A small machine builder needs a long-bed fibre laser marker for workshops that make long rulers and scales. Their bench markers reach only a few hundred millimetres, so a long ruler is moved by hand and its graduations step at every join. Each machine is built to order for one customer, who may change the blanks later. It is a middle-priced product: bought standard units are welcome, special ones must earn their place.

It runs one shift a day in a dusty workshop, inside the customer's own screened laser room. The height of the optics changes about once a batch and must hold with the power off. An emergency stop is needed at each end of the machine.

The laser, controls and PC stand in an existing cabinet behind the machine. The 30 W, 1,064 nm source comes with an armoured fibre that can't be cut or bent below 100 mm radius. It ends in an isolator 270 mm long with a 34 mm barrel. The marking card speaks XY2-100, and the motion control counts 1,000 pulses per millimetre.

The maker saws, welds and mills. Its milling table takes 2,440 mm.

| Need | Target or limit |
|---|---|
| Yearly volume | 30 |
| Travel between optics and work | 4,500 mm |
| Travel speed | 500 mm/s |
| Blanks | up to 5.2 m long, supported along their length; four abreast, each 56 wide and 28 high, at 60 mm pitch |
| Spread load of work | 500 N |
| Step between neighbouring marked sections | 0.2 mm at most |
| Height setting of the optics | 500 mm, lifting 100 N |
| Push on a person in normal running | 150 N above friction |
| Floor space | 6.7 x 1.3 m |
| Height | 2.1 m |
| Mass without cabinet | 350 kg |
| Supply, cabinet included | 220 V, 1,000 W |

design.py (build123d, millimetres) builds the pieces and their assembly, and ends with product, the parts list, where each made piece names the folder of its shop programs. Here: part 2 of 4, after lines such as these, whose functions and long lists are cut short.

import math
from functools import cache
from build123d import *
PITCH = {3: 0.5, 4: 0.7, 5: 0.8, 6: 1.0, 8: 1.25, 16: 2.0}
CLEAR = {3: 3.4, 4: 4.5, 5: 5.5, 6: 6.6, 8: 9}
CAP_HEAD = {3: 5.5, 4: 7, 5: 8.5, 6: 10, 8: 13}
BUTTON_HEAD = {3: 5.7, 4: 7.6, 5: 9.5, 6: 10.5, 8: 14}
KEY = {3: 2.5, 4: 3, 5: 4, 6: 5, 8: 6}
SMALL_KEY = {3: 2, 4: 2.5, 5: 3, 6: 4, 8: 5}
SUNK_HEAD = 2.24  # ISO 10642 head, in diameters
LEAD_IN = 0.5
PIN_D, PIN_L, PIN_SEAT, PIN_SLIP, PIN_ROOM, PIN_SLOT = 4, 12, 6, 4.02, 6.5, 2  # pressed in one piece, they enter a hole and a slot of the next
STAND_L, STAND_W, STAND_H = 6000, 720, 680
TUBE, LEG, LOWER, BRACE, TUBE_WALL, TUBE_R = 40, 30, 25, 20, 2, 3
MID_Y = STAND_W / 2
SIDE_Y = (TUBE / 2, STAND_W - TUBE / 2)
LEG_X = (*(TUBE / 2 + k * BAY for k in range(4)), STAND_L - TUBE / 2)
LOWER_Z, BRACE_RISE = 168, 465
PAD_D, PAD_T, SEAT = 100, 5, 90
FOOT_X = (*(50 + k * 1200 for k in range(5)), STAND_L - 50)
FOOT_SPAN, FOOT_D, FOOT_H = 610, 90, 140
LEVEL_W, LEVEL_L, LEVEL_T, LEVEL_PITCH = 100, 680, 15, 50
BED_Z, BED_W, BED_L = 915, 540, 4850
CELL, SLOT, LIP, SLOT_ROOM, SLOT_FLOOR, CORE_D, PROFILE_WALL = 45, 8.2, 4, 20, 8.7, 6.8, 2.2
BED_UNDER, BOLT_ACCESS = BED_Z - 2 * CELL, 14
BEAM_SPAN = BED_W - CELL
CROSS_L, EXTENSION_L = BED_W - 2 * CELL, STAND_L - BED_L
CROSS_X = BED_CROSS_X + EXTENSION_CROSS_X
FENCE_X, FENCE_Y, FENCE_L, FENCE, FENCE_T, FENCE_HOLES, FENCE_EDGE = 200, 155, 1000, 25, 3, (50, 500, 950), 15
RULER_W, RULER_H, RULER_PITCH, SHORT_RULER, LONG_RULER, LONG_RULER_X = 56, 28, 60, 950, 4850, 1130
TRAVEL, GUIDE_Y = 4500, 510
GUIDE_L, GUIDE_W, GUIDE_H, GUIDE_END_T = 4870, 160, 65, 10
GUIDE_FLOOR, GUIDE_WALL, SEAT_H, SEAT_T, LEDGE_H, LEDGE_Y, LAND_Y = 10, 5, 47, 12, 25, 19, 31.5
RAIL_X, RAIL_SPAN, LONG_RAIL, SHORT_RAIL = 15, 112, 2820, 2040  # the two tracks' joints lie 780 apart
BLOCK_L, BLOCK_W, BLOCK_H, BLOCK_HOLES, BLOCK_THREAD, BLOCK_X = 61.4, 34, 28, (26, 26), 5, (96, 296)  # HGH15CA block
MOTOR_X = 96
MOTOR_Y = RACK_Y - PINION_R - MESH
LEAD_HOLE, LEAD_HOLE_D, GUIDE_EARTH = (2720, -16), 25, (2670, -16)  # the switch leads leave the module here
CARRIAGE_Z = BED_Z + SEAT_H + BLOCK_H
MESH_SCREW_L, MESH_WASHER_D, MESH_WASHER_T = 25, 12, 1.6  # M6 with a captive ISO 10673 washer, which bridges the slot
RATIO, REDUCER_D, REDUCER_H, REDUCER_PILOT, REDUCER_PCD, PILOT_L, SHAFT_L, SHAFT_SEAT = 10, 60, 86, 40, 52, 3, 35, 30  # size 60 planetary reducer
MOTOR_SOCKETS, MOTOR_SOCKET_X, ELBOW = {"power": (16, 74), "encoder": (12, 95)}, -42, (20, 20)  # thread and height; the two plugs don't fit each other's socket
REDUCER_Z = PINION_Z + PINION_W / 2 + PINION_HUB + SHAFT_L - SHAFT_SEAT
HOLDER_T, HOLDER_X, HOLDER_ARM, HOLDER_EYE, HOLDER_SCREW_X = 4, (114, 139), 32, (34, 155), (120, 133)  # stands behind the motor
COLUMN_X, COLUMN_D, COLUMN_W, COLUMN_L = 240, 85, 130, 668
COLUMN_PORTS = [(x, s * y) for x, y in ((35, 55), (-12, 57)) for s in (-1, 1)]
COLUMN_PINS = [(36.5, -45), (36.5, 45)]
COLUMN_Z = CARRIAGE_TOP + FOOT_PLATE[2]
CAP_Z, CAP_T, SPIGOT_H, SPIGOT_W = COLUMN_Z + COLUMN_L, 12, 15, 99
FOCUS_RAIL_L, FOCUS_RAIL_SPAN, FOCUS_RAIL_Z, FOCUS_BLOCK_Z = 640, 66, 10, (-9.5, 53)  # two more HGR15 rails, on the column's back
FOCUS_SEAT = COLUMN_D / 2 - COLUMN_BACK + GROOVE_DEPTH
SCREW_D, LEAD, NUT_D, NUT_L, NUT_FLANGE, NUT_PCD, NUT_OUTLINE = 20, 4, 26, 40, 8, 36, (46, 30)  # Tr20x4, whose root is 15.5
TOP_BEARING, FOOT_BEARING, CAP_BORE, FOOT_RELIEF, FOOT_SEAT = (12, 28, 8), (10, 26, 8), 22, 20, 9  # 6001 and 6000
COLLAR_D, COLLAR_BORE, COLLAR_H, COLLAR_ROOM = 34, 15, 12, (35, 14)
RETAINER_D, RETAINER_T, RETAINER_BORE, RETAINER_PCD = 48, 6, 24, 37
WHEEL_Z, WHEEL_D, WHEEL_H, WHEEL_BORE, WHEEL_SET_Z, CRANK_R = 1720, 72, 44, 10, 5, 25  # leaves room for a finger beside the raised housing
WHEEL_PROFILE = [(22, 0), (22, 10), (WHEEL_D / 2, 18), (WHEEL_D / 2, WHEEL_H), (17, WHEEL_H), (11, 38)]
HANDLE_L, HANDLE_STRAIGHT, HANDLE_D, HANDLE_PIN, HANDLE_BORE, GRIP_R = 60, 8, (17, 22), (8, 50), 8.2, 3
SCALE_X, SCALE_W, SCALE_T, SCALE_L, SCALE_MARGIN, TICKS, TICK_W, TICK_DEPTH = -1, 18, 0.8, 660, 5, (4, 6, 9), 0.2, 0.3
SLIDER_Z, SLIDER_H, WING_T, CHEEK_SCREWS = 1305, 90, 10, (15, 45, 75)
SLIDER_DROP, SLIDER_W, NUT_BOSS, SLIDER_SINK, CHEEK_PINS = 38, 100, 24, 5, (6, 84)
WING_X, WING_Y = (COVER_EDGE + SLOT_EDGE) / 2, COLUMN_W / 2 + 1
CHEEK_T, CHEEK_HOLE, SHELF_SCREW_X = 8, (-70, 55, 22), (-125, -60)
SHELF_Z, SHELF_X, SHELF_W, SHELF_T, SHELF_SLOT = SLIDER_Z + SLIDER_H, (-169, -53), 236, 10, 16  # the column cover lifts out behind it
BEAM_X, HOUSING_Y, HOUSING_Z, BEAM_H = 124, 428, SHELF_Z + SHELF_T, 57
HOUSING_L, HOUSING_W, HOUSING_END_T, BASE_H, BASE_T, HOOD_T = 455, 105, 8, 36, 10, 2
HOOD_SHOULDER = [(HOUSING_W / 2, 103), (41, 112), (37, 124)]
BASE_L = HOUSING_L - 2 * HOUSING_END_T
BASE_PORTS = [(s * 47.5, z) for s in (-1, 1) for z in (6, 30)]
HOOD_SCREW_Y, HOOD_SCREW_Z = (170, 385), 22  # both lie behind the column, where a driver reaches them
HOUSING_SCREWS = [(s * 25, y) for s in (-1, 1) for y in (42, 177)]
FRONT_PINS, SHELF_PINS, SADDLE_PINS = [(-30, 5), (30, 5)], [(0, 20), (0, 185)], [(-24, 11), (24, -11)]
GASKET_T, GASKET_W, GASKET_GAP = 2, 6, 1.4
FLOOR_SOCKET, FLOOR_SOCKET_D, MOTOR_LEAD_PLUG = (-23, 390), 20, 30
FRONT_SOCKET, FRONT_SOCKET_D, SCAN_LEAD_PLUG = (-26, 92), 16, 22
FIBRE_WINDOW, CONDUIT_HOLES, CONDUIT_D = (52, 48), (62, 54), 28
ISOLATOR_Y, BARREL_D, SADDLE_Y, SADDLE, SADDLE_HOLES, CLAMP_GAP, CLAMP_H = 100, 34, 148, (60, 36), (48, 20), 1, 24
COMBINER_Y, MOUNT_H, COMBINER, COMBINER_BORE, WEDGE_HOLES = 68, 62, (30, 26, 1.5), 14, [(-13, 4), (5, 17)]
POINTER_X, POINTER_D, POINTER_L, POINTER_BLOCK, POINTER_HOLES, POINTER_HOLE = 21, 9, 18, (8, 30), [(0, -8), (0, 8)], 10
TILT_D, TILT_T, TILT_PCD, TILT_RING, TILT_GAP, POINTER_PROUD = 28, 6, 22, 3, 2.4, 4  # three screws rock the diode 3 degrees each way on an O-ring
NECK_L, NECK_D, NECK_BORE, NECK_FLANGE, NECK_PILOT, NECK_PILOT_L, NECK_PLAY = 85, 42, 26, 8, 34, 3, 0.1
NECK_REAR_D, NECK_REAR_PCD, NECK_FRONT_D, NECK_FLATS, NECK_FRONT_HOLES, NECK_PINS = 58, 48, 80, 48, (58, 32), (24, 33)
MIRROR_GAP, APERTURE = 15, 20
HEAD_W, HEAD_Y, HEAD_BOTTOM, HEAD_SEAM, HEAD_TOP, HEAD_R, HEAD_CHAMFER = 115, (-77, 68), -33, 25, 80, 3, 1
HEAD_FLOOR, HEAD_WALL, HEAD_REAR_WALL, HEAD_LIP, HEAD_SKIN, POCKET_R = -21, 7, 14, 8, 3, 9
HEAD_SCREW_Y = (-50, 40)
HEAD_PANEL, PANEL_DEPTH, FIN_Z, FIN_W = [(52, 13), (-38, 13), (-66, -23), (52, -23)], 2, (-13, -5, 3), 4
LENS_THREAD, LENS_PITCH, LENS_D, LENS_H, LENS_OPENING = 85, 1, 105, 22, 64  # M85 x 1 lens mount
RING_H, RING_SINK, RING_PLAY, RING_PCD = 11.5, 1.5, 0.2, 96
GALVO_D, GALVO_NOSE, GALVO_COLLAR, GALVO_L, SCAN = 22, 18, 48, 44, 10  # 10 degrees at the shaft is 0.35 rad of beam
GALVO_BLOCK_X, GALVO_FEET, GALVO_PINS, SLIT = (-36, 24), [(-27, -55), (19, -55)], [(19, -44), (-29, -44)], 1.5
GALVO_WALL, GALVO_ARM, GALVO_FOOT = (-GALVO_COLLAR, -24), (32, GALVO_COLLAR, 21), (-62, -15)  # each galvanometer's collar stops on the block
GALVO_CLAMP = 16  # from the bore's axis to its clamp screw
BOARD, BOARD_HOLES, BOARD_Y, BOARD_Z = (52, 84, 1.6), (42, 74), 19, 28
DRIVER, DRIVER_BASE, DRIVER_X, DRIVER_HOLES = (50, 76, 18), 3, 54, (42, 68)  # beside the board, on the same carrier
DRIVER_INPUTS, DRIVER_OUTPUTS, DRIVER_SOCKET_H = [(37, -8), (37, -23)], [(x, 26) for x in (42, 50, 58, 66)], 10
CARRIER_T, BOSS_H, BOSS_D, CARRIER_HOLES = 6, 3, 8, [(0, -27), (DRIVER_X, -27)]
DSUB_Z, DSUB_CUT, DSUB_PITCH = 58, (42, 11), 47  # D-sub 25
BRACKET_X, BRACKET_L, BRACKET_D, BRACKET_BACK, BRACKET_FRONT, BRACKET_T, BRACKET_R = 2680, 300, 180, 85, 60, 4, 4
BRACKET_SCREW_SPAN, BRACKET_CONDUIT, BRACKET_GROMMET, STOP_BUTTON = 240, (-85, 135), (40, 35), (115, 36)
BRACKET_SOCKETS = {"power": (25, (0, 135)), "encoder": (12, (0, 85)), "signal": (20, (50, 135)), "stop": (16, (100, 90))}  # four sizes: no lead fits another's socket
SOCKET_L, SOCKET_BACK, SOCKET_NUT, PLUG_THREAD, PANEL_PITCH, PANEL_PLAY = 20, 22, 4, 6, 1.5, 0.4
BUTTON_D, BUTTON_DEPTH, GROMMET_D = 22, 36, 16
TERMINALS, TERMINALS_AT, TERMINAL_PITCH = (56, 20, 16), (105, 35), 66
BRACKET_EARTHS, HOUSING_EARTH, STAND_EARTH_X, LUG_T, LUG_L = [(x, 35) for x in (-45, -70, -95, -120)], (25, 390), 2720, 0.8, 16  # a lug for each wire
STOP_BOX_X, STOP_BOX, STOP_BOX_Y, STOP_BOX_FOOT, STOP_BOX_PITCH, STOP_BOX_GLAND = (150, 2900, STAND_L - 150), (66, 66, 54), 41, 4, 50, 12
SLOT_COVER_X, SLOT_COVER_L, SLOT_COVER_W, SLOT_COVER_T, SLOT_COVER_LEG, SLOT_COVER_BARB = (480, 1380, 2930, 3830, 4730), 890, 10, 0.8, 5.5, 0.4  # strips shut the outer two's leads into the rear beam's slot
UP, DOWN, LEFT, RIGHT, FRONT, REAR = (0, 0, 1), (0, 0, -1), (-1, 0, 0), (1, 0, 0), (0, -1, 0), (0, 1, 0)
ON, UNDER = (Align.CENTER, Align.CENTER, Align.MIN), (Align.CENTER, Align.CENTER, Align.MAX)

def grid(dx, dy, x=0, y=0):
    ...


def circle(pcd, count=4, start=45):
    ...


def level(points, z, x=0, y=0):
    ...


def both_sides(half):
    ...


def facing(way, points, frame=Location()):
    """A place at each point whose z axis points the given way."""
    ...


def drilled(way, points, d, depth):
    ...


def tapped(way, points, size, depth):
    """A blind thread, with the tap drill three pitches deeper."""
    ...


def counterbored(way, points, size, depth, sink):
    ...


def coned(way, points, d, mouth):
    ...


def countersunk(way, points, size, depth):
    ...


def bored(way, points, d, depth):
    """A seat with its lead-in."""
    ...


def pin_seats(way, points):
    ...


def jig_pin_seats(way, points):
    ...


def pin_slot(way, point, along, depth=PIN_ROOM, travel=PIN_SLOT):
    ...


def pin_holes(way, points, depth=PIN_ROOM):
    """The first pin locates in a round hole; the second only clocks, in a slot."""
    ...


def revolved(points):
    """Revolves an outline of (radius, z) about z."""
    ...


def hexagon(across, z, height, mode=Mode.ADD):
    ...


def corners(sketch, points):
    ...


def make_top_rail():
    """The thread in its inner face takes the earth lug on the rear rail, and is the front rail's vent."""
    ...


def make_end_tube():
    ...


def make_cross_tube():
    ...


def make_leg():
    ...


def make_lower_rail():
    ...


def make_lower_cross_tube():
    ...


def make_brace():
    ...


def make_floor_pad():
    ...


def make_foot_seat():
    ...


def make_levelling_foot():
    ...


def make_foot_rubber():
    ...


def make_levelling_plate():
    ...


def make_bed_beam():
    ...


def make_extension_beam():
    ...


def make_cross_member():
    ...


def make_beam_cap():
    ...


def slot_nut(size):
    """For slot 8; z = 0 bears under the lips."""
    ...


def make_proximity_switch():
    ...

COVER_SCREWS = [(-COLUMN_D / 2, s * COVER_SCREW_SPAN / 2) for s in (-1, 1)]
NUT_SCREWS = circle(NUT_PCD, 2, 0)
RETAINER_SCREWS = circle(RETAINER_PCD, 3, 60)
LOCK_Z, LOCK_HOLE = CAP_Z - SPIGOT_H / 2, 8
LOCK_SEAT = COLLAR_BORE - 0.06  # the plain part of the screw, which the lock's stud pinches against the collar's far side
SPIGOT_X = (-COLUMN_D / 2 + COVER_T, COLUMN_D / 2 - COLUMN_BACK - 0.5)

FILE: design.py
def make_column_cap():
    with BuildPart() as cap:
        with BuildSketch() as top:
            Rectangle(COLUMN_D, COLUMN_W)
            fillet(top.vertices().group_by(Axis.X)[-1], 4)
            fillet(top.vertices().group_by(Axis.X)[0], 1.5)
        extrude(amount=CAP_T)
        with BuildSketch():
            with Locations((sum(SPIGOT_X) / 2, 0)):
                RectangleRounded(SPIGOT_X[1] - SPIGOT_X[0], SPIGOT_W, 5)
        extrude(amount=-SPIGOT_H)
        drilled(UP, [(0, 0, CAP_T)], CAP_BORE, CAP_T + SPIGOT_H)
        bored(UP, [(0, 0, CAP_T)], TOP_BEARING[1], TOP_BEARING[2] - 0.1)  # the retainer clamps the outer ring
        bored(DOWN, [(0, 0, -SPIGOT_H)], *COLLAR_ROOM)
        pin_holes(DOWN, level(COLUMN_PINS, 0))
        counterbored(UP, level(COLUMN_PORTS, CAP_T), 6, CAP_T, 6.5)
        tapped(UP, level(RETAINER_SCREWS, CAP_T), 3, 7.5)
        tapped(LEFT, [(SPIGOT_X[0], y, -SPIGOT_H / 2) for x, y in COVER_SCREWS], 3, 8)
        drilled(RIGHT, [(SPIGOT_X[1], 0, -SPIGOT_H / 2)], CLEAR[6], SPIGOT_X[1])
    return cap.part


def make_bearing_retainer():
    with BuildPart() as retainer:
        revolved([(RETAINER_BORE / 2, 0), (RETAINER_D / 2, 0), (RETAINER_D / 2, RETAINER_T - 1), (RETAINER_D / 2 - 1, RETAINER_T), (RETAINER_BORE / 2, RETAINER_T)])
        countersunk(UP, level(RETAINER_SCREWS, RETAINER_T), 3, RETAINER_T)
    return retainer.part


def make_lock_collar():
    """It floats in the cap and carries the lock's thread, so that the lock's force closes in it and none reaches the bearing."""
    b, r, h, c = COLLAR_BORE / 2, COLLAR_D / 2, COLLAR_H / 2, LEAD_IN
    with BuildPart() as collar:
        revolved([(b + c, -h), (r - c, -h), (r, c - h), (r, h), (b, h), (b, c - h)])
        drilled(RIGHT, [(r, 0, 0)], 6, r)
    return collar.part


TOP_BEARING_Z = CAP_Z + CAP_T + 0.1 - TOP_BEARING[2]
FOOT_BEARING_Z = COLUMN_Z - FOOT_SEAT


def make_lead_screw():
    """z as in the machine. It hangs in the top bearing by an M12 x 1 nut and floats in the foot bearing; the flat is for the wheel's set screw."""
    foot, top, r = FOOT_BEARING[0] / 2 - 0.005, TOP_BEARING[0] / 2, WHEEL_BORE / 2 - 0.01
    shoulder, plain, end = FOOT_BEARING_Z + FOOT_BEARING[2] + 0.5, LOCK_Z - COLLAR_H / 2, WHEEL_Z + 37
    with BuildPart() as screw:
        revolved([(0, FOOT_BEARING_Z), (foot - 0.5, FOOT_BEARING_Z), (foot, FOOT_BEARING_Z + 0.5), (foot, shoulder), (7, shoulder), (SCREW_D / 2, shoulder + 3),
                  (SCREW_D / 2, plain), (LOCK_SEAT / 2, plain), (LOCK_SEAT / 2, TOP_BEARING_Z), (top, TOP_BEARING_Z), (top, WHEEL_Z), (r, WHEEL_Z), (r, end - 0.5), (r - 0.5, end), (0, end)])
        with Locations((WHEEL_BORE / 2, 0, WHEEL_Z + 1)):
            Box(2, WHEEL_BORE, 10, align=ON, mode=Mode.SUBTRACT)
    return screw.part


def make_lead_nut():
    with BuildPart() as nut:
        with BuildSketch():
            Circle(NUT_OUTLINE[0] / 2)
            Rectangle(*NUT_OUTLINE, mode=Mode.INTERSECT)
        extrude(amount=-NUT_FLANGE)
        Cylinder(NUT_D / 2 - 0.02, NUT_L - NUT_FLANGE, align=ON)
        drilled(DOWN, [(0, 0, -NUT_FLANGE)], SCREW_D + 0.1, NUT_L)
        drilled(DOWN, level(NUT_SCREWS, -NUT_FLANGE), CLEAR[5], NUT_FLANGE)
    return nut.part


SLIDER_BACK, SLIDER_SEAT = WING_X - WING_T / 2, FOCUS_SEAT - BLOCK_H
SLIDER_SCREWS = [(y, z) for s in (-1, 1) for middle in FOCUS_BLOCK_Z for y, z in grid(*BLOCK_HOLES, s * FOCUS_RAIL_SPAN / 2, middle)]


def make_slider():
    """z = 0 is the cheeks' lower edge. The nut's boss stands between the blocks, and the rear pair is pushed against it."""
    wing, boss = WING_X + WING_T / 2, (FOCUS_RAIL_SPAN - BLOCK_W) / 2
    half = [(SLIDER_BACK, WING_Y), (wing, WING_Y), (wing, SLIDER_W / 2), (SLIDER_SEAT, SLIDER_W / 2)]
    with BuildPart() as slider:
        with BuildSketch(Plane.XY.offset(-SLIDER_DROP)):
            Polygon(*((x, -y) for x, y in half), (SLIDER_SEAT, 0.5 - boss), (NUT_BOSS, 0.5 - boss), (NUT_BOSS, boss), (SLIDER_SEAT, boss), *reversed(half), align=None)
        extrude(amount=SLIDER_DROP + SLIDER_H)
        drilled(DOWN, [(0, 0, -SLIDER_DROP)], SCREW_D + 2, SLIDER_DROP + SLIDER_H)
        bored(DOWN, [(0, 0, -SLIDER_DROP)], NUT_D, NUT_L - NUT_FLANGE + 2)
        tapped(DOWN, level(NUT_SCREWS, -SLIDER_DROP), 5, 10)
        counterbored(LEFT, [(SLIDER_BACK, y, z) for y, z in SLIDER_SCREWS], 4, SLIDER_SEAT - SLIDER_BACK, SLIDER_SINK)
        for way, s in ((FRONT, -1), (REAR, 1)):
            tapped(way, [(WING_X, s * WING_Y, z) for z in CHEEK_SCREWS], 5, 10)
            jig_pin_seats(way, [(WING_X, s * WING_Y, z) for z in CHEEK_PINS])
    return slider.part


def make_cheek():
    """Flat in x and y; its beak is the pointer of the scale."""
    beak = SCALE_X - SCALE_W / 2
    with BuildPart() as cheek:
        with BuildSketch() as outline:
            Polygon((-55, 0), (beak, 0), (beak, 2), (-20, 16), (-20, SLIDER_H), (-140, SLIDER_H), (-140, SLIDER_H - 12), align=None)
            fillet(corners(outline, [(-20, 16), (-55, 0)]), 10)
        extrude(amount=CHEEK_T)
        drilled(UP, [(*CHEEK_HOLE[:2], CHEEK_T)], CHEEK_HOLE[2], CHEEK_T)
        drilled(UP, [(WING_X, y, CHEEK_T) for y in CHEEK_SCREWS], CLEAR[5], CHEEK_T)
        pin_holes(UP, [(WING_X, y, CHEEK_T) for y in CHEEK_PINS], CHEEK_T)
        coned(DOWN, [(WING_X, CHEEK_PINS[0], 0)], PIN_SLIP, PIN_SLIP + 2 * LEAD_IN)
        tapped(REAR, [(x, SLIDER_H, CHEEK_T / 2) for x in SHELF_SCREW_X], 4, 12)
    return cheek.part


SHELF_SCREWS = [(x, s * (WING_Y + CHEEK_T / 2)) for x in SHELF_SCREW_X for s in (-1, 1)]


def make_shelf():
    with BuildPart() as shelf:
        with BuildSketch():
            with Locations((sum(SHELF_X) / 2, 0)):
                RectangleRounded(SHELF_X[1] - SHELF_X[0], SHELF_W, 5)
            with Locations(*((BEAM_X - COLUMN_X + x, HOUSING_Y - GUIDE_Y + y) for x, y in HOUSING_SCREWS)):
                SlotCenterToCenter(SHELF_SLOT, CLEAR[6], rotation=90, mode=Mode.SUBTRACT)
        extrude(amount=SHELF_T)
        countersunk(UP, level(SHELF_SCREWS, SHELF_T), 4, SHELF_T)
        for point in level(SHELF_PINS, SHELF_T, BEAM_X - COLUMN_X, HOUSING_Y - GUIDE_Y):  # the housing slides on these and stays square to the travel
            pin_slot(UP, point, REAR, travel=SHELF_SLOT)
    return shelf.part


def scale_ticks():
    """Place and length of each millimetre tick."""
    return [(SCALE_MARGIN + k, TICKS[(k % 5 == 0) + (k % 10 == 0)]) for k in range(SCALE_L - 2 * SCALE_MARGIN + 1)]


def make_scale():
    edge, h = -SCALE_W / 2, TICK_W / 2
    comb = [p for y, tick in reversed(scale_ticks()) for p in ((edge, y + h), (edge + tick, y + h), (edge + tick, y - h), (edge, y - h))]
    with BuildPart() as strip:
        with BuildSketch(Plane.XY.offset(SCALE_T - TICK_DEPTH)):
            Polygon((edge, 0), (-edge, 0), (-edge, SCALE_L), (edge, SCALE_L), *comb, align=None)
        extrude(amount=TICK_DEPTH)
        Box(SCALE_W, SCALE_L, SCALE_T - TICK_DEPTH, align=(Align.CENTER, Align.MIN, Align.MIN))
    return strip.part


def make_handwheel():
    b, dish = WHEEL_BORE / 2, WHEEL_PROFILE[-1][1]
    with BuildPart() as wheel:
        with BuildSketch(Plane.XZ) as half:
            Polygon((b + LEAD_IN, 0), *WHEEL_PROFILE, (b, dish), (b, LEAD_IN), align=None)
            fillet(corners(half, WHEEL_PROFILE[2:4]), GRIP_R)
        revolve(axis=Axis.Z)
        drilled(RIGHT, [(WHEEL_PROFILE[0][0], 0, WHEEL_SET_Z)], 5, WHEEL_PROFILE[0][0])
        tapped(UP, [(-CRANK_R, 0, WHEEL_H)], 6, 14)
    return wheel.part


HANDLE_PLAY, HANDLE_RECESS = 0.3, 14


def make_handle():
    seat = HANDLE_PIN[1] - HANDLE_PLAY
    with BuildPart() as handle:
        with BuildSketch(Plane.XZ) as half:
            Polygon((HANDLE_BORE / 2, 0), (HANDLE_D[0] / 2, 0), (HANDLE_D[1] / 2, HANDLE_L - HANDLE_STRAIGHT), (HANDLE_D[1] / 2, HANDLE_L), (HANDLE_RECESS / 2, HANDLE_L),
                    (HANDLE_RECESS / 2, seat), (HANDLE_BORE / 2, seat), align=None)
            fillet(corners(half, [(HANDLE_D[1] / 2, HANDLE_L)]), GRIP_R)
        revolve(axis=Axis.Z)
    return handle.part


def make_shoulder_screw():
    d, length = HANDLE_PIN
    with BuildPart() as screw:
        revolved([(0, -11), (3, -11), (3, 0), (d / 2, 0), (d / 2, length), (6.5, length), (6.5, length + 5.5), (0, length + 5.5)])
        hexagon(4, length + 5.5, -3, Mode.SUBTRACT)
    return screw.part


LOCK_STUD = 40


def make_lock_lever():
    with BuildPart() as lever:
        revolved([(0, -LOCK_STUD), (2.5, -LOCK_STUD), (3, 0.5 - LOCK_STUD), (3, 0), (5, 0), (5, 4), (7, 5), (7, 18), (5, 20), (0, 20)])
        with BuildSketch(Plane((0, 0, 11), x_dir=RIGHT, z_dir=(0, math.cos(math.radians(20)), math.sin(math.radians(20))))):
            RectangleRounded(10, 8, 3)
        extrude(amount=54)
    return lever.part


# ---------------------------------------------------------------- optical housing

SADDLE_SCREWS = [(0, s * SADDLE_HOLES[1] / 2) for s in (-1, 1)]
INNER_SCREWS = [*((x, SADDLE_Y + y) for x, y in SADDLE_SCREWS), *((x, COMBINER_Y + y) for x, y in WEDGE_HOLES), *((POINTER_X + x, COMBINER_Y + y) for x, y in POINTER_HOLES)]
SKIRT_X = HOUSING_W / 2 - BASE_T - 0.2
SKIRT_T, SKIRT_Z = 4, 16


@cache
def base_section():
    out = HOUSING_W / 2
    with BuildSketch() as section:
        Polygon(*both_sides([(out, 0), (out, BASE_H), (out - BASE_T, BASE_H), (out - BASE_T, BASE_T)]), align=None)
        fillet(section.vertices().group_by(Axis.Y)[0], 3)
        fillet(section.vertices().group_by(Axis.Y)[2], 3)
        with Locations(*BASE_PORTS):
            Circle((4 - PITCH[4]) / 2, mode=Mode.SUBTRACT)
    return section.sketch


def make_housing_base():
    with BuildPart() as base:
        extrude(Plane.XZ.offset(-HOUSING_END_T) * base_section(), BASE_L, dir=REAR)
        for way, y in ((FRONT, HOUSING_END_T), (REAR, HOUSING_L - HOUSING_END_T)):
            drilled(way, [(x, y, z) for x, z in BASE_PORTS], 4, 10)
        drilled(DOWN, level(HOUSING_SCREWS, 0), 6, BASE_T)
        drilled(DOWN, level([FLOOR_SOCKET], 0), FLOOR_SOCKET_D + PANEL_PLAY, BASE_T)
        pin_seats(UP, level(SADDLE_PINS, BASE_T, 0, SADDLE_Y))
        jig_pin_seats(DOWN, level(SHELF_PINS, 0))
        jig_pin_seats(FRONT, [(x, HOUSING_END_T, z) for x, z in FRONT_PINS])
        drilled(DOWN, level([HOUSING_EARTH], 0), 4, BASE_T)
        countersunk(DOWN, level(INNER_SCREWS, 0), 4, BASE_T)
        for way, s in ((LEFT, -1), (RIGHT, 1)):
            countersunk(way, [(s * HOUSING_W / 2, y, HOOD_SCREW_Z) for y in HOOD_SCREW_Y], 3, BASE_T)
    return base.part


@cache
def housing_outline():
    with BuildSketch() as outline:
        Polygon(*both_sides([(HOUSING_W / 2, 0), *HOOD_SHOULDER]), align=None)
        fillet(outline.vertices().group_by(Axis.Y)[0], 3)
        fillet(corners(outline, both_sides(HOOD_SHOULDER)), 7)
    return outline.sketch


@cache
def housing_cover_section():
    with BuildSketch() as section:
        add(housing_outline())
        offset(amount=-HOOD_T, mode=Mode.SUBTRACT)
        Rectangle(2 * HOUSING_W, 2 * BASE_H, mode=Mode.SUBTRACT)
        skirt = [(SKIRT_X - SKIRT_T, SKIRT_Z), (SKIRT_X, SKIRT_Z), (SKIRT_X, BASE_H), (HOUSING_W / 2, BASE_H), (HOUSING_W / 2, BASE_H + 3), (SKIRT_X - SKIRT_T, BASE_H + 3)]
        Polygon(*skirt, align=None)
        Polygon(*((-x, y) for x, y in reversed(skirt)), align=None)
    return section.sketch


def make_housing_cover():
    with BuildPart() as cover:
        extrude(Plane.XZ.offset(-HOUSING_END_T - GASKET_GAP) * housing_cover_section(), BASE_L - 2 * GASKET_GAP, dir=REAR)
        for way, s in ((LEFT, -1), (RIGHT, 1)):
            drilled(way, [(s * SKIRT_X, y, HOOD_SCREW_Z) for y in HOOD_SCREW_Y], 3, SKIRT_T)
    return cover.part


def make_cover_gasket():
    """Shuts dust out and light in, between an end of the cover and its plate."""
    with BuildPart() as gasket:
        with BuildSketch():
            add(housing_outline())
            offset(amount=-GASKET_W, mode=Mode.SUBTRACT)
            Rectangle(2 * HOUSING_W, 2 * BASE_H, mode=Mode.SUBTRACT)
        extrude(amount=GASKET_T)
    return gasket.part


def make_front_plate():
    t = HOUSING_END_T
    with BuildPart() as plate:
        extrude(housing_outline(), t, dir=UP)
        drilled(UP, level(BASE_PORTS, t) + level(circle(NECK_REAR_PCD), t, 0, BEAM_H), CLEAR[4], t)
        bored(UP, [(0, BEAM_H, t)], NECK_PILOT, t)
        pin_slot(UP, (0, BEAM_H + NECK_PINS[0], t), REAR, t)
        pin_holes(DOWN, level(FRONT_PINS, 0), t)
        drilled(UP, level([FRONT_SOCKET], t), FRONT_SOCKET_D + PANEL_PLAY, t)
    return plate.part


def make_rear_plate():
    t = HOUSING_END_T
    with BuildPart() as plate:
        with BuildSketch():
            add(housing_outline())
            with Locations((0, BEAM_H)):  # lets the isolator through, so that the fibre is never cut
                RectangleRounded(*FIBRE_WINDOW, 8, mode=Mode.SUBTRACT)
        extrude(amount=t)
        drilled(UP, level(BASE_PORTS, t), CLEAR[4], t)
        drilled(UP, level(grid(*CONDUIT_HOLES), t, 0, BEAM_H), 4, t)
    return plate.part


def make_conduit_flange():
    with BuildPart() as flange:
        with BuildSketch():
            RectangleRounded(CONDUIT_HOLES[0] + 12, CONDUIT_HOLES[1] + 12, 6)
        extrude(amount=6)
        Cylinder(19, 30, align=ON)
        drilled(UP, [(0, 0, 30)], CONDUIT_D + 2, 30)
        drilled(UP, level(grid(*CONDUIT_HOLES), 6), CLEAR[4], 6)
    return flange.part


def lead_plug(d, length):
    with BuildPart() as plug:
        revolved([(d / 2, 0), (d / 2 + 2, 0), (d / 2 + 2, 12), (d / 2 + 1, 12), (d / 2 + 1, length - 4), (d / 2 - 1, length), (0, length), (0, PLUG_THREAD), (d / 2, PLUG_THREAD)])
    return plug.part


ISOLATOR_L = 270


def make_isolator():
    """Along z from the collimator's mouth back to the fibre."""
    with BuildPart() as isolator:
        revolved([(0, 4), (10, 4), (10, 0), (BARREL_D / 2, 0), (BARREL_D / 2, 110), (12, 110), (12, 230), (8, 235), (5, ISOLATOR_L), (0, ISOLATOR_L)])
        with BuildSketch(Plane.XY.offset(110)):
            RectangleRounded(44, 40, 6)
            with Locations(*((s * 22, y) for s in (-1, 1) for y in range(-10, 11, 5))):
                Rectangle(6, 2, mode=Mode.SUBTRACT)
        extrude(amount=105)
    return isolator.part


AXIS_H = BEAM_H - BASE_T


def make_isolator_saddle():
    top = AXIS_H - CLAMP_GAP / 2
    with BuildPart() as saddle:
        Box(*SADDLE, top, align=ON)
        drilled(FRONT, [(0, -SADDLE[1] / 2, AXIS_H)], BARREL_D, SADDLE[1])
        tapped(UP, level(grid(*SADDLE_HOLES), top), 4, 10)
        tapped(DOWN, level(SADDLE_SCREWS, 0), 4, 8)
        pin_holes(DOWN, level(SADDLE_PINS, 0))
    return saddle.part


def make_isolator_cap():
    with BuildPart() as cap:
        with Locations((0, 0, CLAMP_GAP / 2)):
            Box(*SADDLE, CLAMP_H - CLAMP_GAP / 2, align=ON)
        drilled(FRONT, [(0, -SADDLE[1] / 2, 0)], BARREL_D, SADDLE[1])
        counterbored(UP, level(grid(*SADDLE_HOLES), CLAMP_H), 4, CLAMP_H, 7)
    return cap.part


def make_combiner_mount():
    """The glass is bonded to its 45 degree face, over the bore."""
    rise = COMBINER[2] * math.sqrt(2)
    with BuildPart() as mount:
        with BuildSketch():
            Polygon((-19, -16), (-16 - rise, -16), (16, 16 + rise), (16, 23), (-19, 23), align=None)
        extrude(amount=MOUNT_H)
        drilled(REAR, [(0, 23, AXIS_H)], COMBINER_BORE, 40)
        tapped(DOWN, level(WEDGE_HOLES, 0), 4, 8)
    return mount.part


def make_combiner():
    with BuildPart() as glass:
        Box(*COMBINER, align=UNDER)
    return glass.part


TILT_SCREWS = circle(TILT_PCD, 3, 30)


def make_pointer_mount():
    thick, width = POINTER_BLOCK
    with BuildPart() as mount:
        Box(thick, width, AXIS_H + width / 2, align=ON)
        drilled(RIGHT, [(thick / 2, 0, AXIS_H)], POINTER_HOLE, thick)
        drilled(RIGHT, [(thick / 2, y, AXIS_H + z) for y, z in TILT_SCREWS], 3, thick)
        tapped(DOWN, level(POINTER_HOLES, 0), 4, 8)
    return mount.part


def make_pointer_holder():
    b, r = POINTER_D / 2, TILT_D / 2
    with BuildPart() as holder:
        revolved([(b, 0), (r, 0), (r, TILT_T), (b + LEAD_IN, TILT_T), (b, TILT_T - LEAD_IN)])
        drilled(UP, level(TILT_SCREWS, TILT_T), CLEAR[3], TILT_T)
        drilled(REAR, [(0, r, TILT_T / 2)], 3, r)
    return holder.part


def make_pointer_diode():
    with BuildPart() as diode:
        Cylinder(POINTER_D / 2 - 0.02, POINTER_L, align=ON)
        drilled(UP, [(0, 0, POINTER_L)], 4, 2)
    return diode.part


def neck_profile():
    pilot, c = (NECK_PILOT - NECK_PLAY) / 2, LEAD_IN
    half = lambda r: [(pilot - c, -NECK_PILOT_L), (pilot, c - NECK_PILOT_L), (pilot, 0), (r, 0), (r, NECK_FLANGE), (NECK_D / 2, NECK_FLANGE)]
    return [*half(NECK_REAR_D / 2), *((r, NECK_L - z) for r, z in reversed(half(NECK_FRONT_D / 2)))]


def make_neck():
    with BuildPart() as neck:
        revolved([(NECK_BORE / 2, -NECK_PILOT_L), *neck_profile(), (NECK_BORE / 2, NECK_L + NECK_PILOT_L)])
        with Locations(*((0, s * (NECK_FLATS + NECK_FRONT_D) / 2, NECK_L - NECK_FLANGE) for s in (-1, 1))):
            Box(NECK_FRONT_D, NECK_FRONT_D, NECK_FLANGE, align=ON, mode=Mode.SUBTRACT)
        drilled(DOWN, level(circle(NECK_REAR_PCD), 0), 4, NECK_FLANGE)
        drilled(UP, level(grid(*NECK_FRONT_HOLES), NECK_L), CLEAR[4], NECK_FLANGE)
        pin_seats(DOWN, [(0, NECK_PINS[0], 0)])
        pin_seats(UP, [(NECK_PINS[1], 0, NECK_L)])
    return neck.part


# ---------------------------------------------------------------- scan head

def head_plan(inset, radius, z, rear=0):
    front, back = HEAD_Y[0] + inset, HEAD_Y[1] - (rear or inset)
    with BuildSketch(Plane.XY.offset(z)) as plan:
        with Locations((0, (front + back) / 2)):
            RectangleRounded(HEAD_W - 2 * inset, back - front, radius)
    return plan.sketch


HEAD_SCREW_Z = HEAD_SEAM + HEAD_LIP / 2 + 0.5
NECK_SCREWS = [(x, HEAD_Y[1], z) for x, z in grid(*NECK_FRONT_HOLES, -MIRROR_GAP)]
CARRIER_SCREWS = [(HEAD_W / 2, BOARD_Y - x, BOARD_Z + y) for x, y in CARRIER_HOLES]


def make_head_body():
    with BuildPart() as body:
        extrude(head_plan(0, HEAD_R, HEAD_BOTTOM), HEAD_SEAM - HEAD_BOTTOM)
        extrude(head_plan(HEAD_SKIN + 0.15, POCKET_R + 1, HEAD_SEAM), HEAD_LIP)
        extrude(head_plan(HEAD_WALL, POCKET_R, HEAD_FLOOR, HEAD_REAR_WALL), HEAD_TOP, mode=Mode.SUBTRACT)
        side = Plane.YZ.offset(-HEAD_W / 2)
        with BuildSketch(side) as panel:
            Polygon(*HEAD_PANEL, align=None)
            fillet(panel.vertices(), 4.5)
        extrude(amount=PANEL_DEPTH, mode=Mode.SUBTRACT)
        with BuildSketch(side):
            with Locations(*((4, z) for z in FIN_Z)):
                SlotOverall(80, FIN_W)
        extrude(amount=2 * PANEL_DEPTH, mode=Mode.SUBTRACT)
        drilled(DOWN, [(0, 0, HEAD_BOTTOM)], LENS_OPENING, HEAD_FLOOR - HEAD_BOTTOM)
        drilled(DOWN, [(0, 0, HEAD_BOTTOM)], LENS_D + RING_PLAY, RING_SINK)
        tapped(DOWN, level(circle(RING_PCD), HEAD_BOTTOM + RING_SINK), 3, 6)
        tapped(UP, level(GALVO_FEET, HEAD_FLOOR), 4, 7.2)
        pin_seats(UP, level(GALVO_PINS, HEAD_FLOOR))
        pin_slot(REAR, (NECK_PINS[1] - MIRROR_GAP, HEAD_Y[1], 0), RIGHT)
        bored(REAR, [(-MIRROR_GAP, HEAD_Y[1], 0)], NECK_PILOT, NECK_PILOT_L + 0.5)
        drilled(REAR, [(-MIRROR_GAP, HEAD_Y[1], 0)], APERTURE, HEAD_REAR_WALL)
        tapped(REAR, NECK_SCREWS, 4, 9.5)
        countersunk(RIGHT, CARRIER_SCREWS, 4, HEAD_WALL)
        for way, s in ((LEFT, -1), (RIGHT, 1)):
            drilled(way, [(s * HEAD_W / 2, y, HEAD_SCREW_Z) for y in HEAD_SCREW_Y], 3, HEAD_WALL)
    return body.part


DSUB_SCREWS = [(s * DSUB_PITCH / 2, HEAD_Y[1], DSUB_Z) for s in (-1, 1)]


def make_head_cover():
    with BuildPart() as cover:
        extrude(head_plan(0, HEAD_R, HEAD_SEAM), HEAD_TOP - HEAD_SEAM)
        chamfer(cover.edges().group_by(Axis.Z)[-1], HEAD_CHAMFER)
        extrude(head_plan(HEAD_SKIN, POCKET_R, HEAD_SEAM), HEAD_TOP - HEAD_SEAM - HEAD_SKIN, mode=Mode.SUBTRACT)
        with BuildSketch(Plane.XZ.offset(-HEAD_Y[1])):
            with Locations((0, DSUB_Z)):
                RectangleRounded(*DSUB_CUT, 3.5)
        extrude(amount=HEAD_SKIN, mode=Mode.SUBTRACT)
        drilled(REAR, DSUB_SCREWS, 3, HEAD_SKIN)
        for way, s in ((LEFT, -1), (RIGHT, 1)):
            countersunk(way, [(s * HEAD_W / 2, y, HEAD_SCREW_Z) for y in HEAD_SCREW_Y], 3, HEAD_SKIN)
    return cover.part


# With the cover off, a straight driver reaches both clamp screws, so that the mirrors' zeros are set in place
UPRIGHT_CLAMP = (GALVO_BLOCK_X[0], GALVO_CLAMP, (GALVO_ARM[0] + GALVO_ARM[1]) / 2)
LEVEL_CLAMP = (GALVO_CLAMP, sum(GALVO_WALL) / 2, GALVO_ARM[1])
LEVEL_CLAMP_SINK = 20

def make_galvo_block():
    (wall_front, wall_back), (arm_under, arm_top, arm_end), (foot_end, foot_top) = GALVO_WALL, GALVO_ARM, GALVO_FOOT
    left, right = GALVO_BLOCK_X
    with BuildPart() as block:
        with BuildSketch(Plane.YZ.offset(left)) as side:
            Polygon((foot_end, HEAD_FLOOR), (wall_back, HEAD_FLOOR), (wall_back, arm_under), (arm_end, arm_under), (arm_end, arm_top), (wall_front, arm_top),
                    (wall_front, foot_top), (foot_end, foot_top), align=None)
            fillet(corners(side, [(wall_back, arm_under)]), 8.5)
        extrude(amount=right - left)
        bored(UP, [(-MIRROR_GAP, 0, arm_top)], GALVO_D, arm_top - arm_under)
        bored(FRONT, [(0, wall_front, 0)], GALVO_D, wall_back - wall_front)
        with Locations((-MIRROR_GAP, 0, arm_under)):
            Box(SLIT, arm_end, arm_top - arm_under, align=(Align.CENTER, Align.MIN, Align.MIN), mode=Mode.SUBTRACT)
        with Locations((0, wall_front, 0)):
            Box(right, wall_back - wall_front, SLIT, align=(Align.MIN, Align.MIN, Align.CENTER), mode=Mode.SUBTRACT)
        drilled(UP, level(GALVO_FEET, foot_top), CLEAR[4], foot_top - HEAD_FLOOR)
        tapped(LEFT, [UPRIGHT_CLAMP], 4, 32)
        drilled(LEFT, [UPRIGHT_CLAMP], CLEAR[4], -MIRROR_GAP - left)
        pin_holes(DOWN, level(GALVO_PINS, HEAD_FLOOR))
        drilled(UP, [LEVEL_CLAMP], 4, arm_top - HEAD_FLOOR)
        counterbored(UP, [LEVEL_CLAMP], 4, arm_top, LEVEL_CLAMP_SINK)
    return block.part


def make_galvo_stator():
    """Along z from the mirror's middle; the wider end holds the angle detector."""
    n, r = GALVO_NOSE, GALVO_D / 2
    with BuildPart() as stator:
        revolved([(2.03, n), (r - 0.5, n), (r, n + 0.5), (r, GALVO_COLLAR), (13, GALVO_COLLAR), (13, n + GALVO_L), (0, n + GALVO_L), (0, n + 40), (2.03, n + 40),
                  (2.03, n + 29.05), (4.3, n + 29.05), (4.3, n + 4.95), (2.03, n + 4.95)])
    return stator.part


def make_galvo_rotor():
    n = GALVO_NOSE
    with BuildPart() as rotor:
        revolved([(0, 9), (3.5, 9), (3.5, n - 2), (2, n - 2), (2, n + 5), (4, n + 5), (4, n + 29), (2, n + 29), (2, n + 39), (0, n + 39)])
        Box(8, 1.6, 2 * 12, mode=Mode.SUBTRACT)
    return rotor.part


def mirror_glass(width, tip):
    with BuildPart() as glass:
        with BuildSketch(Plane.XZ):
            Polygon(*both_sides([(width / 2 - 3, -tip), (width / 2, 3 - tip), (width / 2, 6), (3.5, 12)]), align=None)
        extrude(amount=0.8, both=True)
    return glass.part


def make_lens_ring():
    b, r, c = LENS_THREAD / 2, LENS_D / 2, LEAD_IN
    with BuildPart() as ring:
        revolved([(b, 0), (r, 0), (r, RING_H - c), (r - c, RING_H), (b, RING_H)])
        counterbored(DOWN, level(circle(RING_PCD), 0), 3, RING_H, 4)
    return ring.part


def make_lens_barrel():
    r = LENS_D / 2
    with BuildPart() as barrel:
        revolved([(33, 9), (33, 7), (38, 7), (38, -2), (45, -2), (45, 5 - LENS_H), (43, 5 - LENS_H), (43, -LENS_H), (r - 1.5, -LENS_H), (r, 1.5 - LENS_H), (r, -0.5), (r - 0.5, 0),
                  (LENS_THREAD / 2, 0), (LENS_THREAD / 2, 9)])
    return barrel.part


def make_lens_glass():
    with BuildPart() as glass:
        with BuildSketch(Plane.XZ):
            with BuildLine():
                Polyline((0, 3), (0, 1 - LENS_H))
                RadiusArc((0, 1 - LENS_H), (43, 5 - LENS_H), -233)
                Polyline((43, 5 - LENS_H), (45, 5 - LENS_H), (45, -2), (38, -2), (38, 7), (33, 7))
                RadiusArc((33, 7), (0, 3), 138)
            make_face()
        revolve(axis=Axis.Z)
    return glass.part


DRIVER_SCREWS = grid(*DRIVER_HOLES, DRIVER_X)


def make_board_carrier():
    """z = 0 is the board's underside; the servo driver lies flat beside the bosses and gives its heat to the wall."""
    with BuildPart() as carrier:
        with BuildSketch(Plane.XY.offset(-BOSS_H)):
            with Locations((-BOARD[0] / 2, 0)):
                RectangleRounded(DRIVER_X + (BOARD[0] + DRIVER[0]) / 2, BOARD[1], 3, align=(Align.MIN, Align.CENTER))
        extrude(amount=-CARRIER_T)
        with Locations(*level(grid(*BOARD_HOLES), 0)):
            Cylinder(BOSS_D / 2, BOSS_H, align=UNDER)
        drilled(UP, level(grid(*BOARD_HOLES) + DRIVER_SCREWS, 0), 3, BOSS_H + CARRIER_T)
        drilled(UP, level(CARRIER_HOLES, -BOSS_H), 4, CARRIER_T)
    return carrier.part


def make_servo_driver():
    """Placed as on the carrier, from z = 0."""
    with BuildPart() as driver:
        with Locations((DRIVER_X, 0, 0)):
            Box(*DRIVER[:2], DRIVER_BASE, align=ON)
        with Locations((DRIVER_X + 7, -4, 0)):
            Box(DRIVER[0] - 14, DRIVER[1] - 28, DRIVER[2], align=ON)
        with Locations(*DRIVER_INPUTS, *DRIVER_OUTPUTS):
            Box(7, 7, DRIVER_SOCKET_H, align=ON)
        drilled(UP, level(DRIVER_SCREWS, DRIVER_BASE), CLEAR[3], DRIVER_BASE)
    return driver.part


BOARD_R, BOARD_HOLE = 3, 3.2


def make_receiver_board():
    with BuildPart() as board:
        with BuildSketch():
            RectangleRounded(*BOARD[:2], BOARD_R)
        extrude(amount=BOARD[2])
        drilled(UP, level(grid(*BOARD_HOLES), BOARD[2]), BOARD_HOLE, BOARD[2])
    return board.part


def dsub_shell(grow, z, height, mode=Mode.ADD):
    with BuildSketch(Plane.XY.offset(z)) as shell:
        Trapezoid(39 + 2 * grow, 8 + 2 * grow, 80)
        fillet(shell.vertices(), 2 + grow)
    extrude(shell.sketch, height, mode=mode)


def make_scan_socket():
    with BuildPart() as socket:
        Box(53, 12.5, 1, align=ON)
        Box(39, 8, 12, align=UNDER)
        dsub_shell(0, 1, 6)
        drilled(UP, [(x, 0, 1) for x, y, z in DSUB_SCREWS], 3.2, 1)
    return socket.part


def make_jack_post():
    with BuildPart() as post:
        hexagon(4.8, 0, 6)
        Cylinder(1.5, 5, align=UNDER)
        drilled(UP, [(0, 0, 6)], 3, 5)
    return post.part


def make_scan_plug():
    """z = 0 rests on the jack posts; the cable leaves at +x."""
    with BuildPart() as plug:
        with BuildSketch():
            RectangleRounded(55, 16, 3)
        extrude(amount=26)
        dsub_shell(0.5, 0, -5.5)
        dsub_shell(0.05, 0, -5.5, Mode.SUBTRACT)
        with Locations(*facing(RIGHT, [(27, 0, 19)])):
            Cylinder(5, 8, align=ON)
        drilled(UP, [(x, 0, 26) for x, y, z in DSUB_SCREWS], CLEAR[3], 26)
        drilled(UP, [(x, 0, 26) for x, y, z in DSUB_SCREWS], 6.5, 18)
    return plug.part


# ---------------------------------------------------------------- connector bracket

BRACKET_SCREWS = [(s * BRACKET_SCREW_SPAN / 2, BRACKET_T, 1.5 * CELL) for s in (-1, 1)]
TERMINAL_SCREWS = [(TERMINALS_AT[0] + s * TERMINAL_PITCH / 2, TERMINALS_AT[1]) for s in (-1, 1)]


def make_connector_bracket():
    t, d = BRACKET_T, BRACKET_D
    with BuildPart() as bracket:
        with BuildSketch(Plane.YZ) as side:
            Polygon((0, 0), (d, 0), (d, BRACKET_FRONT), (d - t, BRACKET_FRONT), (d - t, t), (t, t), (t, BRACKET_BACK), (0, BRACKET_BACK), align=None)
            fillet(corners(side, [(0, 0), (d, 0)]), BRACKET_R + t)
            fillet(corners(side, [(t, t), (d - t, t)]), BRACKET_R)
        extrude(amount=BRACKET_L / 2, both=True)
        with BuildSketch():
            with Locations(BRACKET_CONDUIT):
                RectangleRounded(*FIBRE_WINDOW, 8)
        extrude(amount=t, mode=Mode.SUBTRACT)
        drilled(DOWN, level([*grid(*CONDUIT_HOLES, *BRACKET_CONDUIT), *BRACKET_EARTHS, *TERMINAL_SCREWS], 0), 4, t)
        for size, at in BRACKET_SOCKETS.values():
            drilled(DOWN, level([at], 0), size + PANEL_PLAY, t)
        drilled(DOWN, level([BRACKET_GROMMET], 0), GROMMET_D, t)
        drilled(REAR, BRACKET_SCREWS, CLEAR[8], t)
        drilled(REAR, [(STOP_BUTTON[0], d, STOP_BUTTON[1])], BUTTON_D + PANEL_PLAY, t)
    return bracket.part


def panel_socket(d, angled=False):
    """Keyed, and put in from behind the panel with its lead on; the plug comes from +z. The lead of an angled one leaves along +x."""
    r = d / 2
    with BuildPart() as socket:
        revolved([(0, -SOCKET_BACK), (r - 1, -SOCKET_BACK), (r + 1, 3 - SOCKET_BACK), (r + 1, -3), (r + 3, -3), (r + 3, 0), (r, 0), (r, SOCKET_L), (r - 2, SOCKET_L), (r - 2, 10), (0, 10)])
        with Locations((r - 2.5, 0, 10)):
            Box(2, 2, SOCKET_L - 10, align=ON)
        if angled:
            with Locations(*facing(RIGHT, [(0, 0, 9 - SOCKET_BACK)])):
                Cylinder(8, r + 4, align=ON)
    return socket.part


def make_terminal_strip():
    with BuildPart() as strip:
        Box(*TERMINALS, align=ON)
        Box(TERMINAL_PITCH + 10, TERMINALS[1], 4, align=ON)
        drilled(UP, [(s * TERMINAL_PITCH / 2, 0, 4) for s in (-1, 1)], CLEAR[4], 4)
    return strip.part


def make_stop_box():
    """The origin lies between its screws, over the beam's slot; the lead leaves under the beam."""
    width, depth, height = STOP_BOX
    with BuildPart() as box:
        with BuildSketch():
            with Locations((0, STOP_BOX_Y)):
                RectangleRounded(width, depth, 6)
        extrude(amount=height)
        with BuildSketch():
            with Locations((0, -8)):
                RectangleRounded(width, STOP_BOX_Y, 3, align=(Align.CENTER, Align.MIN))
        extrude(amount=STOP_BOX_FOOT)
        with Locations((0, STOP_BOX_Y, 0)):
            Cylinder(7, STOP_BOX_GLAND, align=UNDER)
        drilled(UP, [(0, STOP_BOX_Y, height)], BUTTON_D, BUTTON_DEPTH + 2)
        drilled(UP, [(0, STOP_BOX_Y, height)], 4.2, height + STOP_BOX_GLAND)
        drilled(UP, [(s * STOP_BOX_PITCH / 2, 0, STOP_BOX_FOOT) for s in (-1, 1)], CLEAR[5], STOP_BOX_FOOT)
    return box.part


def make_slot_cover():
    """For slot 8, along x; z = 0 lies on the beam's face, and the barbs catch behind the lips."""
    half, t, leg, barb = SLOT_COVER_W / 2, SLOT_COVER_T, SLOT_COVER_LEG, SLOT_COVER_BARB
    side = SLOT / 2 - 0.05
    with BuildPart() as cover:
        with BuildSketch(Plane.YZ):
            Polygon(*both_sides([(side - t, 0), (side - t, -leg), (side - LEAD_IN, -leg), (side + barb, -LIP - barb), (side, -LIP - 0.15), (side, 0), (half, 0), (half, t)]), align=None)
        extrude(amount=SLOT_COVER_L, dir=RIGHT)
    return cover.part


def make_stop_button():
    with BuildPart() as button:
        revolved([(0, -BUTTON_DEPTH), (10, -BUTTON_DEPTH), (10, -14), (BUTTON_D / 2, -14), (BUTTON_D / 2, 0), (15, 0), (15, 8), (10, 8), (10, 16), (20, 16), (20, 22), (14, 27), (0, 29)])
    return button.part


def grommet(hole, wall):
    r = hole / 2
    with BuildPart() as rubber:
        revolved([(r - 2.5, -2), (r - 0.5, -2), (r + 0.6, 0), (r, 0), (r, wall), (r + 1.5, wall), (r + 1.5, wall + 1.5), (r - 2.5, wall + 1.5)])
    return rubber.part


def make_earth_lug():
    """The lead enters its barrel along -x."""
    with BuildPart() as lug:
        with BuildSketch():
            Circle(4)
            Rectangle(14, 3, align=(Align.MIN, Align.CENTER))
            Circle(2.15, mode=Mode.SUBTRACT)
        extrude(amount=LUG_T)
        with Locations(*facing(RIGHT, [(7, 0, 2.5)])):
            Cylinder(2.2, LUG_L - 7, align=ON)
    return lug.part


# ---------------------------------------------------------------- standard parts

def shank(d, length):
    tip = min(0.12 * d, 0.6)
    return [(0, -length), (d / 2 - tip, -length), (d / 2, tip - length)]


@cache
def cap_screw(d, length):
    r = CAP_HEAD[d] / 2
    with BuildPart() as screw:
        revolved([*shank(d, length), (d / 2, 0), (r, 0), (r, 0.9 * d), (0.9 * r, d), (0, d)])
        hexagon(KEY[d], d, -0.55 * d, Mode.SUBTRACT)
    return screw.part


def make_motor_plate_screw():
    """z = 0 is the underside of its captive washer."""
    with BuildPart() as screw:
        Cylinder(MESH_WASHER_D / 2, MESH_WASHER_T, align=ON)
        with Locations((0, 0, MESH_WASHER_T)):
            add(cap_screw(6, MESH_SCREW_L))
    return screw.part


@cache
def button_screw(d, length):
    r, k = BUTTON_HEAD[d] / 2, 0.55 * d
    with BuildPart() as screw:
        with BuildSketch(Plane.XZ):
            with BuildLine():
                Polyline((0.42 * r, k), (0, k), *shank(d, length), (d / 2, 0), (r, 0), (r, 0.15 * k))
                ThreePointArc((r, 0.15 * k), (0.76 * r, 0.66 * k), (0.42 * r, k))
            make_face()
        revolve(axis=Axis.Z)
        hexagon(SMALL_KEY[d], k, -0.6 * k, Mode.SUBTRACT)
    return screw.part


@cache
def sunk_screw(d, length):
    r = SUNK_HEAD * d / 2
    with BuildPart() as screw:
        revolved([*shank(d, length), (d / 2, d / 2 - r), (r, 0), (0, 0)])
        hexagon(SMALL_KEY[d], 0, -0.44 * d, Mode.SUBTRACT)
    return screw.part


def set_screw(d, length):
    with BuildPart() as screw:
        revolved([*shank(d, length), (d / 2, 0), (0, 0)])
        hexagon(d / 2, 0, -0.6 * d, Mode.SUBTRACT)
    return screw.part


def thin_nut(d, across, height):
    with BuildPart() as nut:
        hexagon(across, 0, height)
        drilled(UP, [(0, 0, height)], d, height)
    return nut.part


def ring(bore, outside, height):
    with BuildPart() as part:
        Cylinder(outside / 2, height, align=ON)
        drilled(UP, [(0, 0, height)], bore, height)
    return part.part


def o_ring(bore, cord):
    with BuildPart() as part:
        Torus((bore + cord) / 2, cord / 2)
    return part.part


def bearing_rings(bore, outside, width):
    split_d = bore + 0.32 * (outside - bore)
    return ring(bore, split_d, width), ring(split_d + 0.1, outside, width)


def dowel(d, length):
    with BuildPart() as pin:
        Cylinder(d / 2, length, align=ON)
        chamfer(pin.edges().filter_by(GeomType.CIRCLE), d / 10)
    return pin.part


# ---------------------------------------------------------------- assembly

def placed(origin, x_dir, z_dir, frame=Location()):
    return frame * Plane(origin=origin, x_dir=x_dir, z_dir=z_dir).location


def each(places, piece):
    return [place * piece for place in places]


def pressed(way, points, frame):
    """The places of locating pins in their seats."""
    return [place * Pos(0, 0, -PIN_SEAT) for place in facing(way, points, frame)]


if __name__ == "__main__":
    guide = Pos(0, GUIDE_Y, BED_Z)
    carriage = Pos(0, GUIDE_Y, CARRIAGE_Z)
    drive = Pos(MOTOR_X, GUIDE_Y + MOTOR_Y, REDUCER_Z)
    motor = drive * Pos(0, 0, REDUCER_H)
    column = Pos(COLUMN_X, GUIDE_Y, 0)
    housing = Pos(BEAM_X, HOUSING_Y, HOUSING_Z)
    head = housing * Pos(MIRROR_GAP, -NECK_L - HEAD_Y[1], BEAM_H)
    board = placed((HEAD_W / 2 - HEAD_WALL - CARRIER_T - BOSS_H, BOARD_Y, BOARD_Z), FRONT, LEFT, head)
    galvos = [placed((-MIRROR_GAP, 0, 0), (1, -1, 0), UP, head), placed((0, 0, 0), (1, 0, -1), FRONT, head)]
    dsub = placed((0, HEAD_Y[1], DSUB_Z), LEFT, REAR, head)
    bracket = Pos(BRACKET_X, MID_Y + BED_W / 2, BED_UNDER)
    rear_flange = placed((0, HOUSING_L, BEAM_H), RIGHT, REAR, housing)
    base_flange = placed((*BRACKET_CONDUIT, 0), RIGHT, DOWN, bracket)
    stop_button = placed((STOP_BUTTON[0], BRACKET_D, STOP_BUTTON[1]), RIGHT, REAR, bracket)
    wheel = column * Pos(0, 0, WHEEL_Z)
    slider = column * Pos(0, 0, SLIDER_Z)
    neck = placed((0, 0, BEAM_H), RIGHT, FRONT, housing)
    tilt = placed((POINTER_X + POINTER_BLOCK[0] / 2 + TILT_GAP, COMBINER_Y, BEAM_H), REAR, RIGHT, housing)
    fitting = placed((HOLDER_EYE[0], GUIDE_W / 2 + HOLDER_T, HOLDER_EYE[1]), RIGHT, REAR, carriage)
    motor_plugs = {name: facing(LEFT, [(MOTOR_SOCKET_X, 0, z)], motor)[0] for name, (d, z) in MOTOR_SOCKETS.items()}
    sockets = {name: placed((*at, BRACKET_T), RIGHT, DOWN, bracket) for name, (d, at) in BRACKET_SOCKETS.items()}
    floor_socket = placed((*FLOOR_SOCKET, BASE_T), REAR, DOWN, housing)
    front_socket = placed((FRONT_SOCKET[0], HOUSING_END_T, FRONT_SOCKET[1]), RIGHT, FRONT, housing)
    on_socket, under_bracket = Pos(0, 0, SOCKET_L - PLUG_THREAD), Pos(0, 0, BRACKET_T)
    stop_boxes = [placed((x, MID_Y - BED_W / 2, BED_UNDER + CELL / 2), LEFT, FRONT) for x in STOP_BOX_X]
    earths = [*(placed((*at, BRACKET_T), REAR, UP, bracket) for at in BRACKET_EARTHS), placed((*GUIDE_EARTH, 0), REAR, DOWN, guide),
              placed((STAND_EARTH_X, STAND_W - TUBE, STAND_H - TUBE / 2), UP, FRONT), placed((*HOUSING_EARTH, BASE_T), REAR, UP, housing)]

    top_z, bed_mid = STAND_H - TUBE / 2, BED_Z - CELL
    beam_y = (MID_Y - BEAM_SPAN / 2, MID_Y + BEAM_SPAN / 2)
    legs = [(x, y) for y in SIDE_Y for x in LEG_X]
    braces = [placed((LEG_X[k] + s * LEG / 2, y, STAND_H - TUBE - BRACE_RISE), (s, 0, 1), (0, -s, 0)) for y in SIDE_Y for k, s in ((1, 1), (2, -1), (4, -1))]
    feet = [(x, MID_Y + s * FOOT_SPAN / 2, STAND_H + (PAD_T if x in (FOOT_X[0], FOOT_X[-1]) else 0)) for x in FOOT_X for s in (-1, 1)]
    beam_ends = [(LEFT, 0), (RIGHT, STAND_L)]
    level_screws = [p for x in FOOT_X for p in grid(LEVEL_PITCH, BEAM_SPAN, x, MID_Y)]
    guide_ends = [placed((GUIDE_END_T, 0, 0), FRONT, LEFT, guide), placed((GUIDE_END_T + GUIDE_L, 0, 0), REAR, RIGHT, guide)]
    housing_ends = [placed((0, HOUSING_END_T, 0), RIGHT, FRONT, housing), placed((0, HOUSING_L - HOUSING_END_T, 0), LEFT, REAR, housing)]
    sides = ((LEFT, -1), (RIGHT, 1))
    faces = ((FRONT, -1), (REAR, 1))
    top_inner, top_outer = bearing_rings(*TOP_BEARING)
    foot_inner, foot_outer = bearing_rings(*FOOT_BEARING)
    switch, pin = make_proximity_switch(), dowel(PIN_D, PIN_L)
    socket_nut = {d: thin_nut(d, d + 5, SOCKET_NUT) for d, at in BRACKET_SOCKETS.values()}
    tracks = [guide * Pos(RAIL_X, s * RAIL_SPAN / 2, SEAT_H) for s in (-1, 1)]
    focus_tracks = [placed((FOCUS_SEAT, s * FOCUS_RAIL_SPAN / 2, COLUMN_Z + FOCUS_RAIL_Z), UP, LEFT, column) for s in (-1, 1)]
    focus_blocks = [placed((FOCUS_SEAT, s * FOCUS_RAIL_SPAN / 2, z), way, LEFT, slider) for z, way in zip(FOCUS_BLOCK_Z, (UP, DOWN)) for s in (-1, 1)]
    box_screws = [box * Pos(s * STOP_BOX_PITCH / 2, 0, 0) for box in stop_boxes for s in (-1, 1)]
    ruler_y = [FENCE_Y + RULER_W / 2 + k * RULER_PITCH for k in range(4)]

    assembly = Compound(children=[
        *each([Pos(TUBE / 2, SIDE_Y[0], top_z), placed((STAND_L - TUBE / 2, SIDE_Y[1], top_z), LEFT, UP)], make_top_rail()),  # Top rail
        *each([placed((TUBE / 2, SIDE_Y[1], top_z), FRONT, UP), placed((STAND_L - TUBE / 2, SIDE_Y[0], top_z), REAR, UP)], make_end_tube()),  # End tube
        *each([placed((x, TUBE, top_z), REAR, UP) for x in FOOT_X[1:5]], make_cross_tube()),  # Cross tube
        *each([placed((x, y, PAD_T), UP, REAR) for x, y in legs], make_leg()),  # Leg
        *each([Pos(x + LEG / 2, y, LOWER_Z) for y in SIDE_Y for x in (LEG_X[0], LEG_X[2])], make_lower_rail()),  # Lower rail
        *each([placed((x, SIDE_Y[0] + LEG / 2, LOWER_Z), REAR, UP) for x in LEG_X[:4]], make_lower_cross_tube()),  # Lower cross tube
        *each(braces, make_brace()),  # Brace
        *each([Pos(x, y, 0) for x, y in legs], make_floor_pad()),  # Floor pad
        *each([Pos(x, y, STAND_H) for x, y, z in feet if z > STAND_H], make_foot_seat()),  # Foot seat
        *each(facing(UP, feet), make_levelling_foot()),  # Levelling foot
        *each(facing(UP, feet), make_foot_rubber()),  # Foot rubber
        *each([Pos(x, y, BED_UNDER - LEVEL_T - 8) for x, y, z in feet], thin_nut(16, 24, 8)),  # Foot lock nut
        *each([Pos(x, MID_Y, BED_UNDER - LEVEL_T) for x in FOOT_X], make_levelling_plate()),  # Levelling plate
        *each(facing(DOWN, level(level_screws, BED_UNDER - LEVEL_T)), cap_screw(8, 25)),  # Levelling plate screw
        *each(facing(DOWN, level(level_screws, BED_UNDER + LIP)) + facing(REAR, [(x, -LIP, z) for x, y, z in BRACKET_SCREWS], bracket), slot_nut(8)),  # Slot nut M8
        *each([placed((0, y, bed_mid), RIGHT, up) for y, up in zip(beam_y, (UP, DOWN))], make_bed_beam()),  # Bed beam
        *each([placed((BED_L, y, bed_mid), RIGHT, up) for y, up in zip(beam_y, (UP, DOWN))], make_extension_beam()),  # Extension beam
        *each([placed((x, MID_Y - CROSS_L / 2, bed_mid), REAR, UP) for x in CROSS_X], make_cross_member()),  # Cross member
        *each([p for way, s in faces for p in facing(way, [(x, MID_Y + s * (BEAM_SPAN / 2 + SLOT_FLOOR), bed_mid + k * CELL / 2) for x in CROSS_X for k in (-1, 1)])], cap_screw(8, 50)),  # Bed bolt
        *each([p for way, x in beam_ends for p in facing(way, [(x, y, bed_mid) for y in beam_y])], make_beam_cap()),  # Beam cap
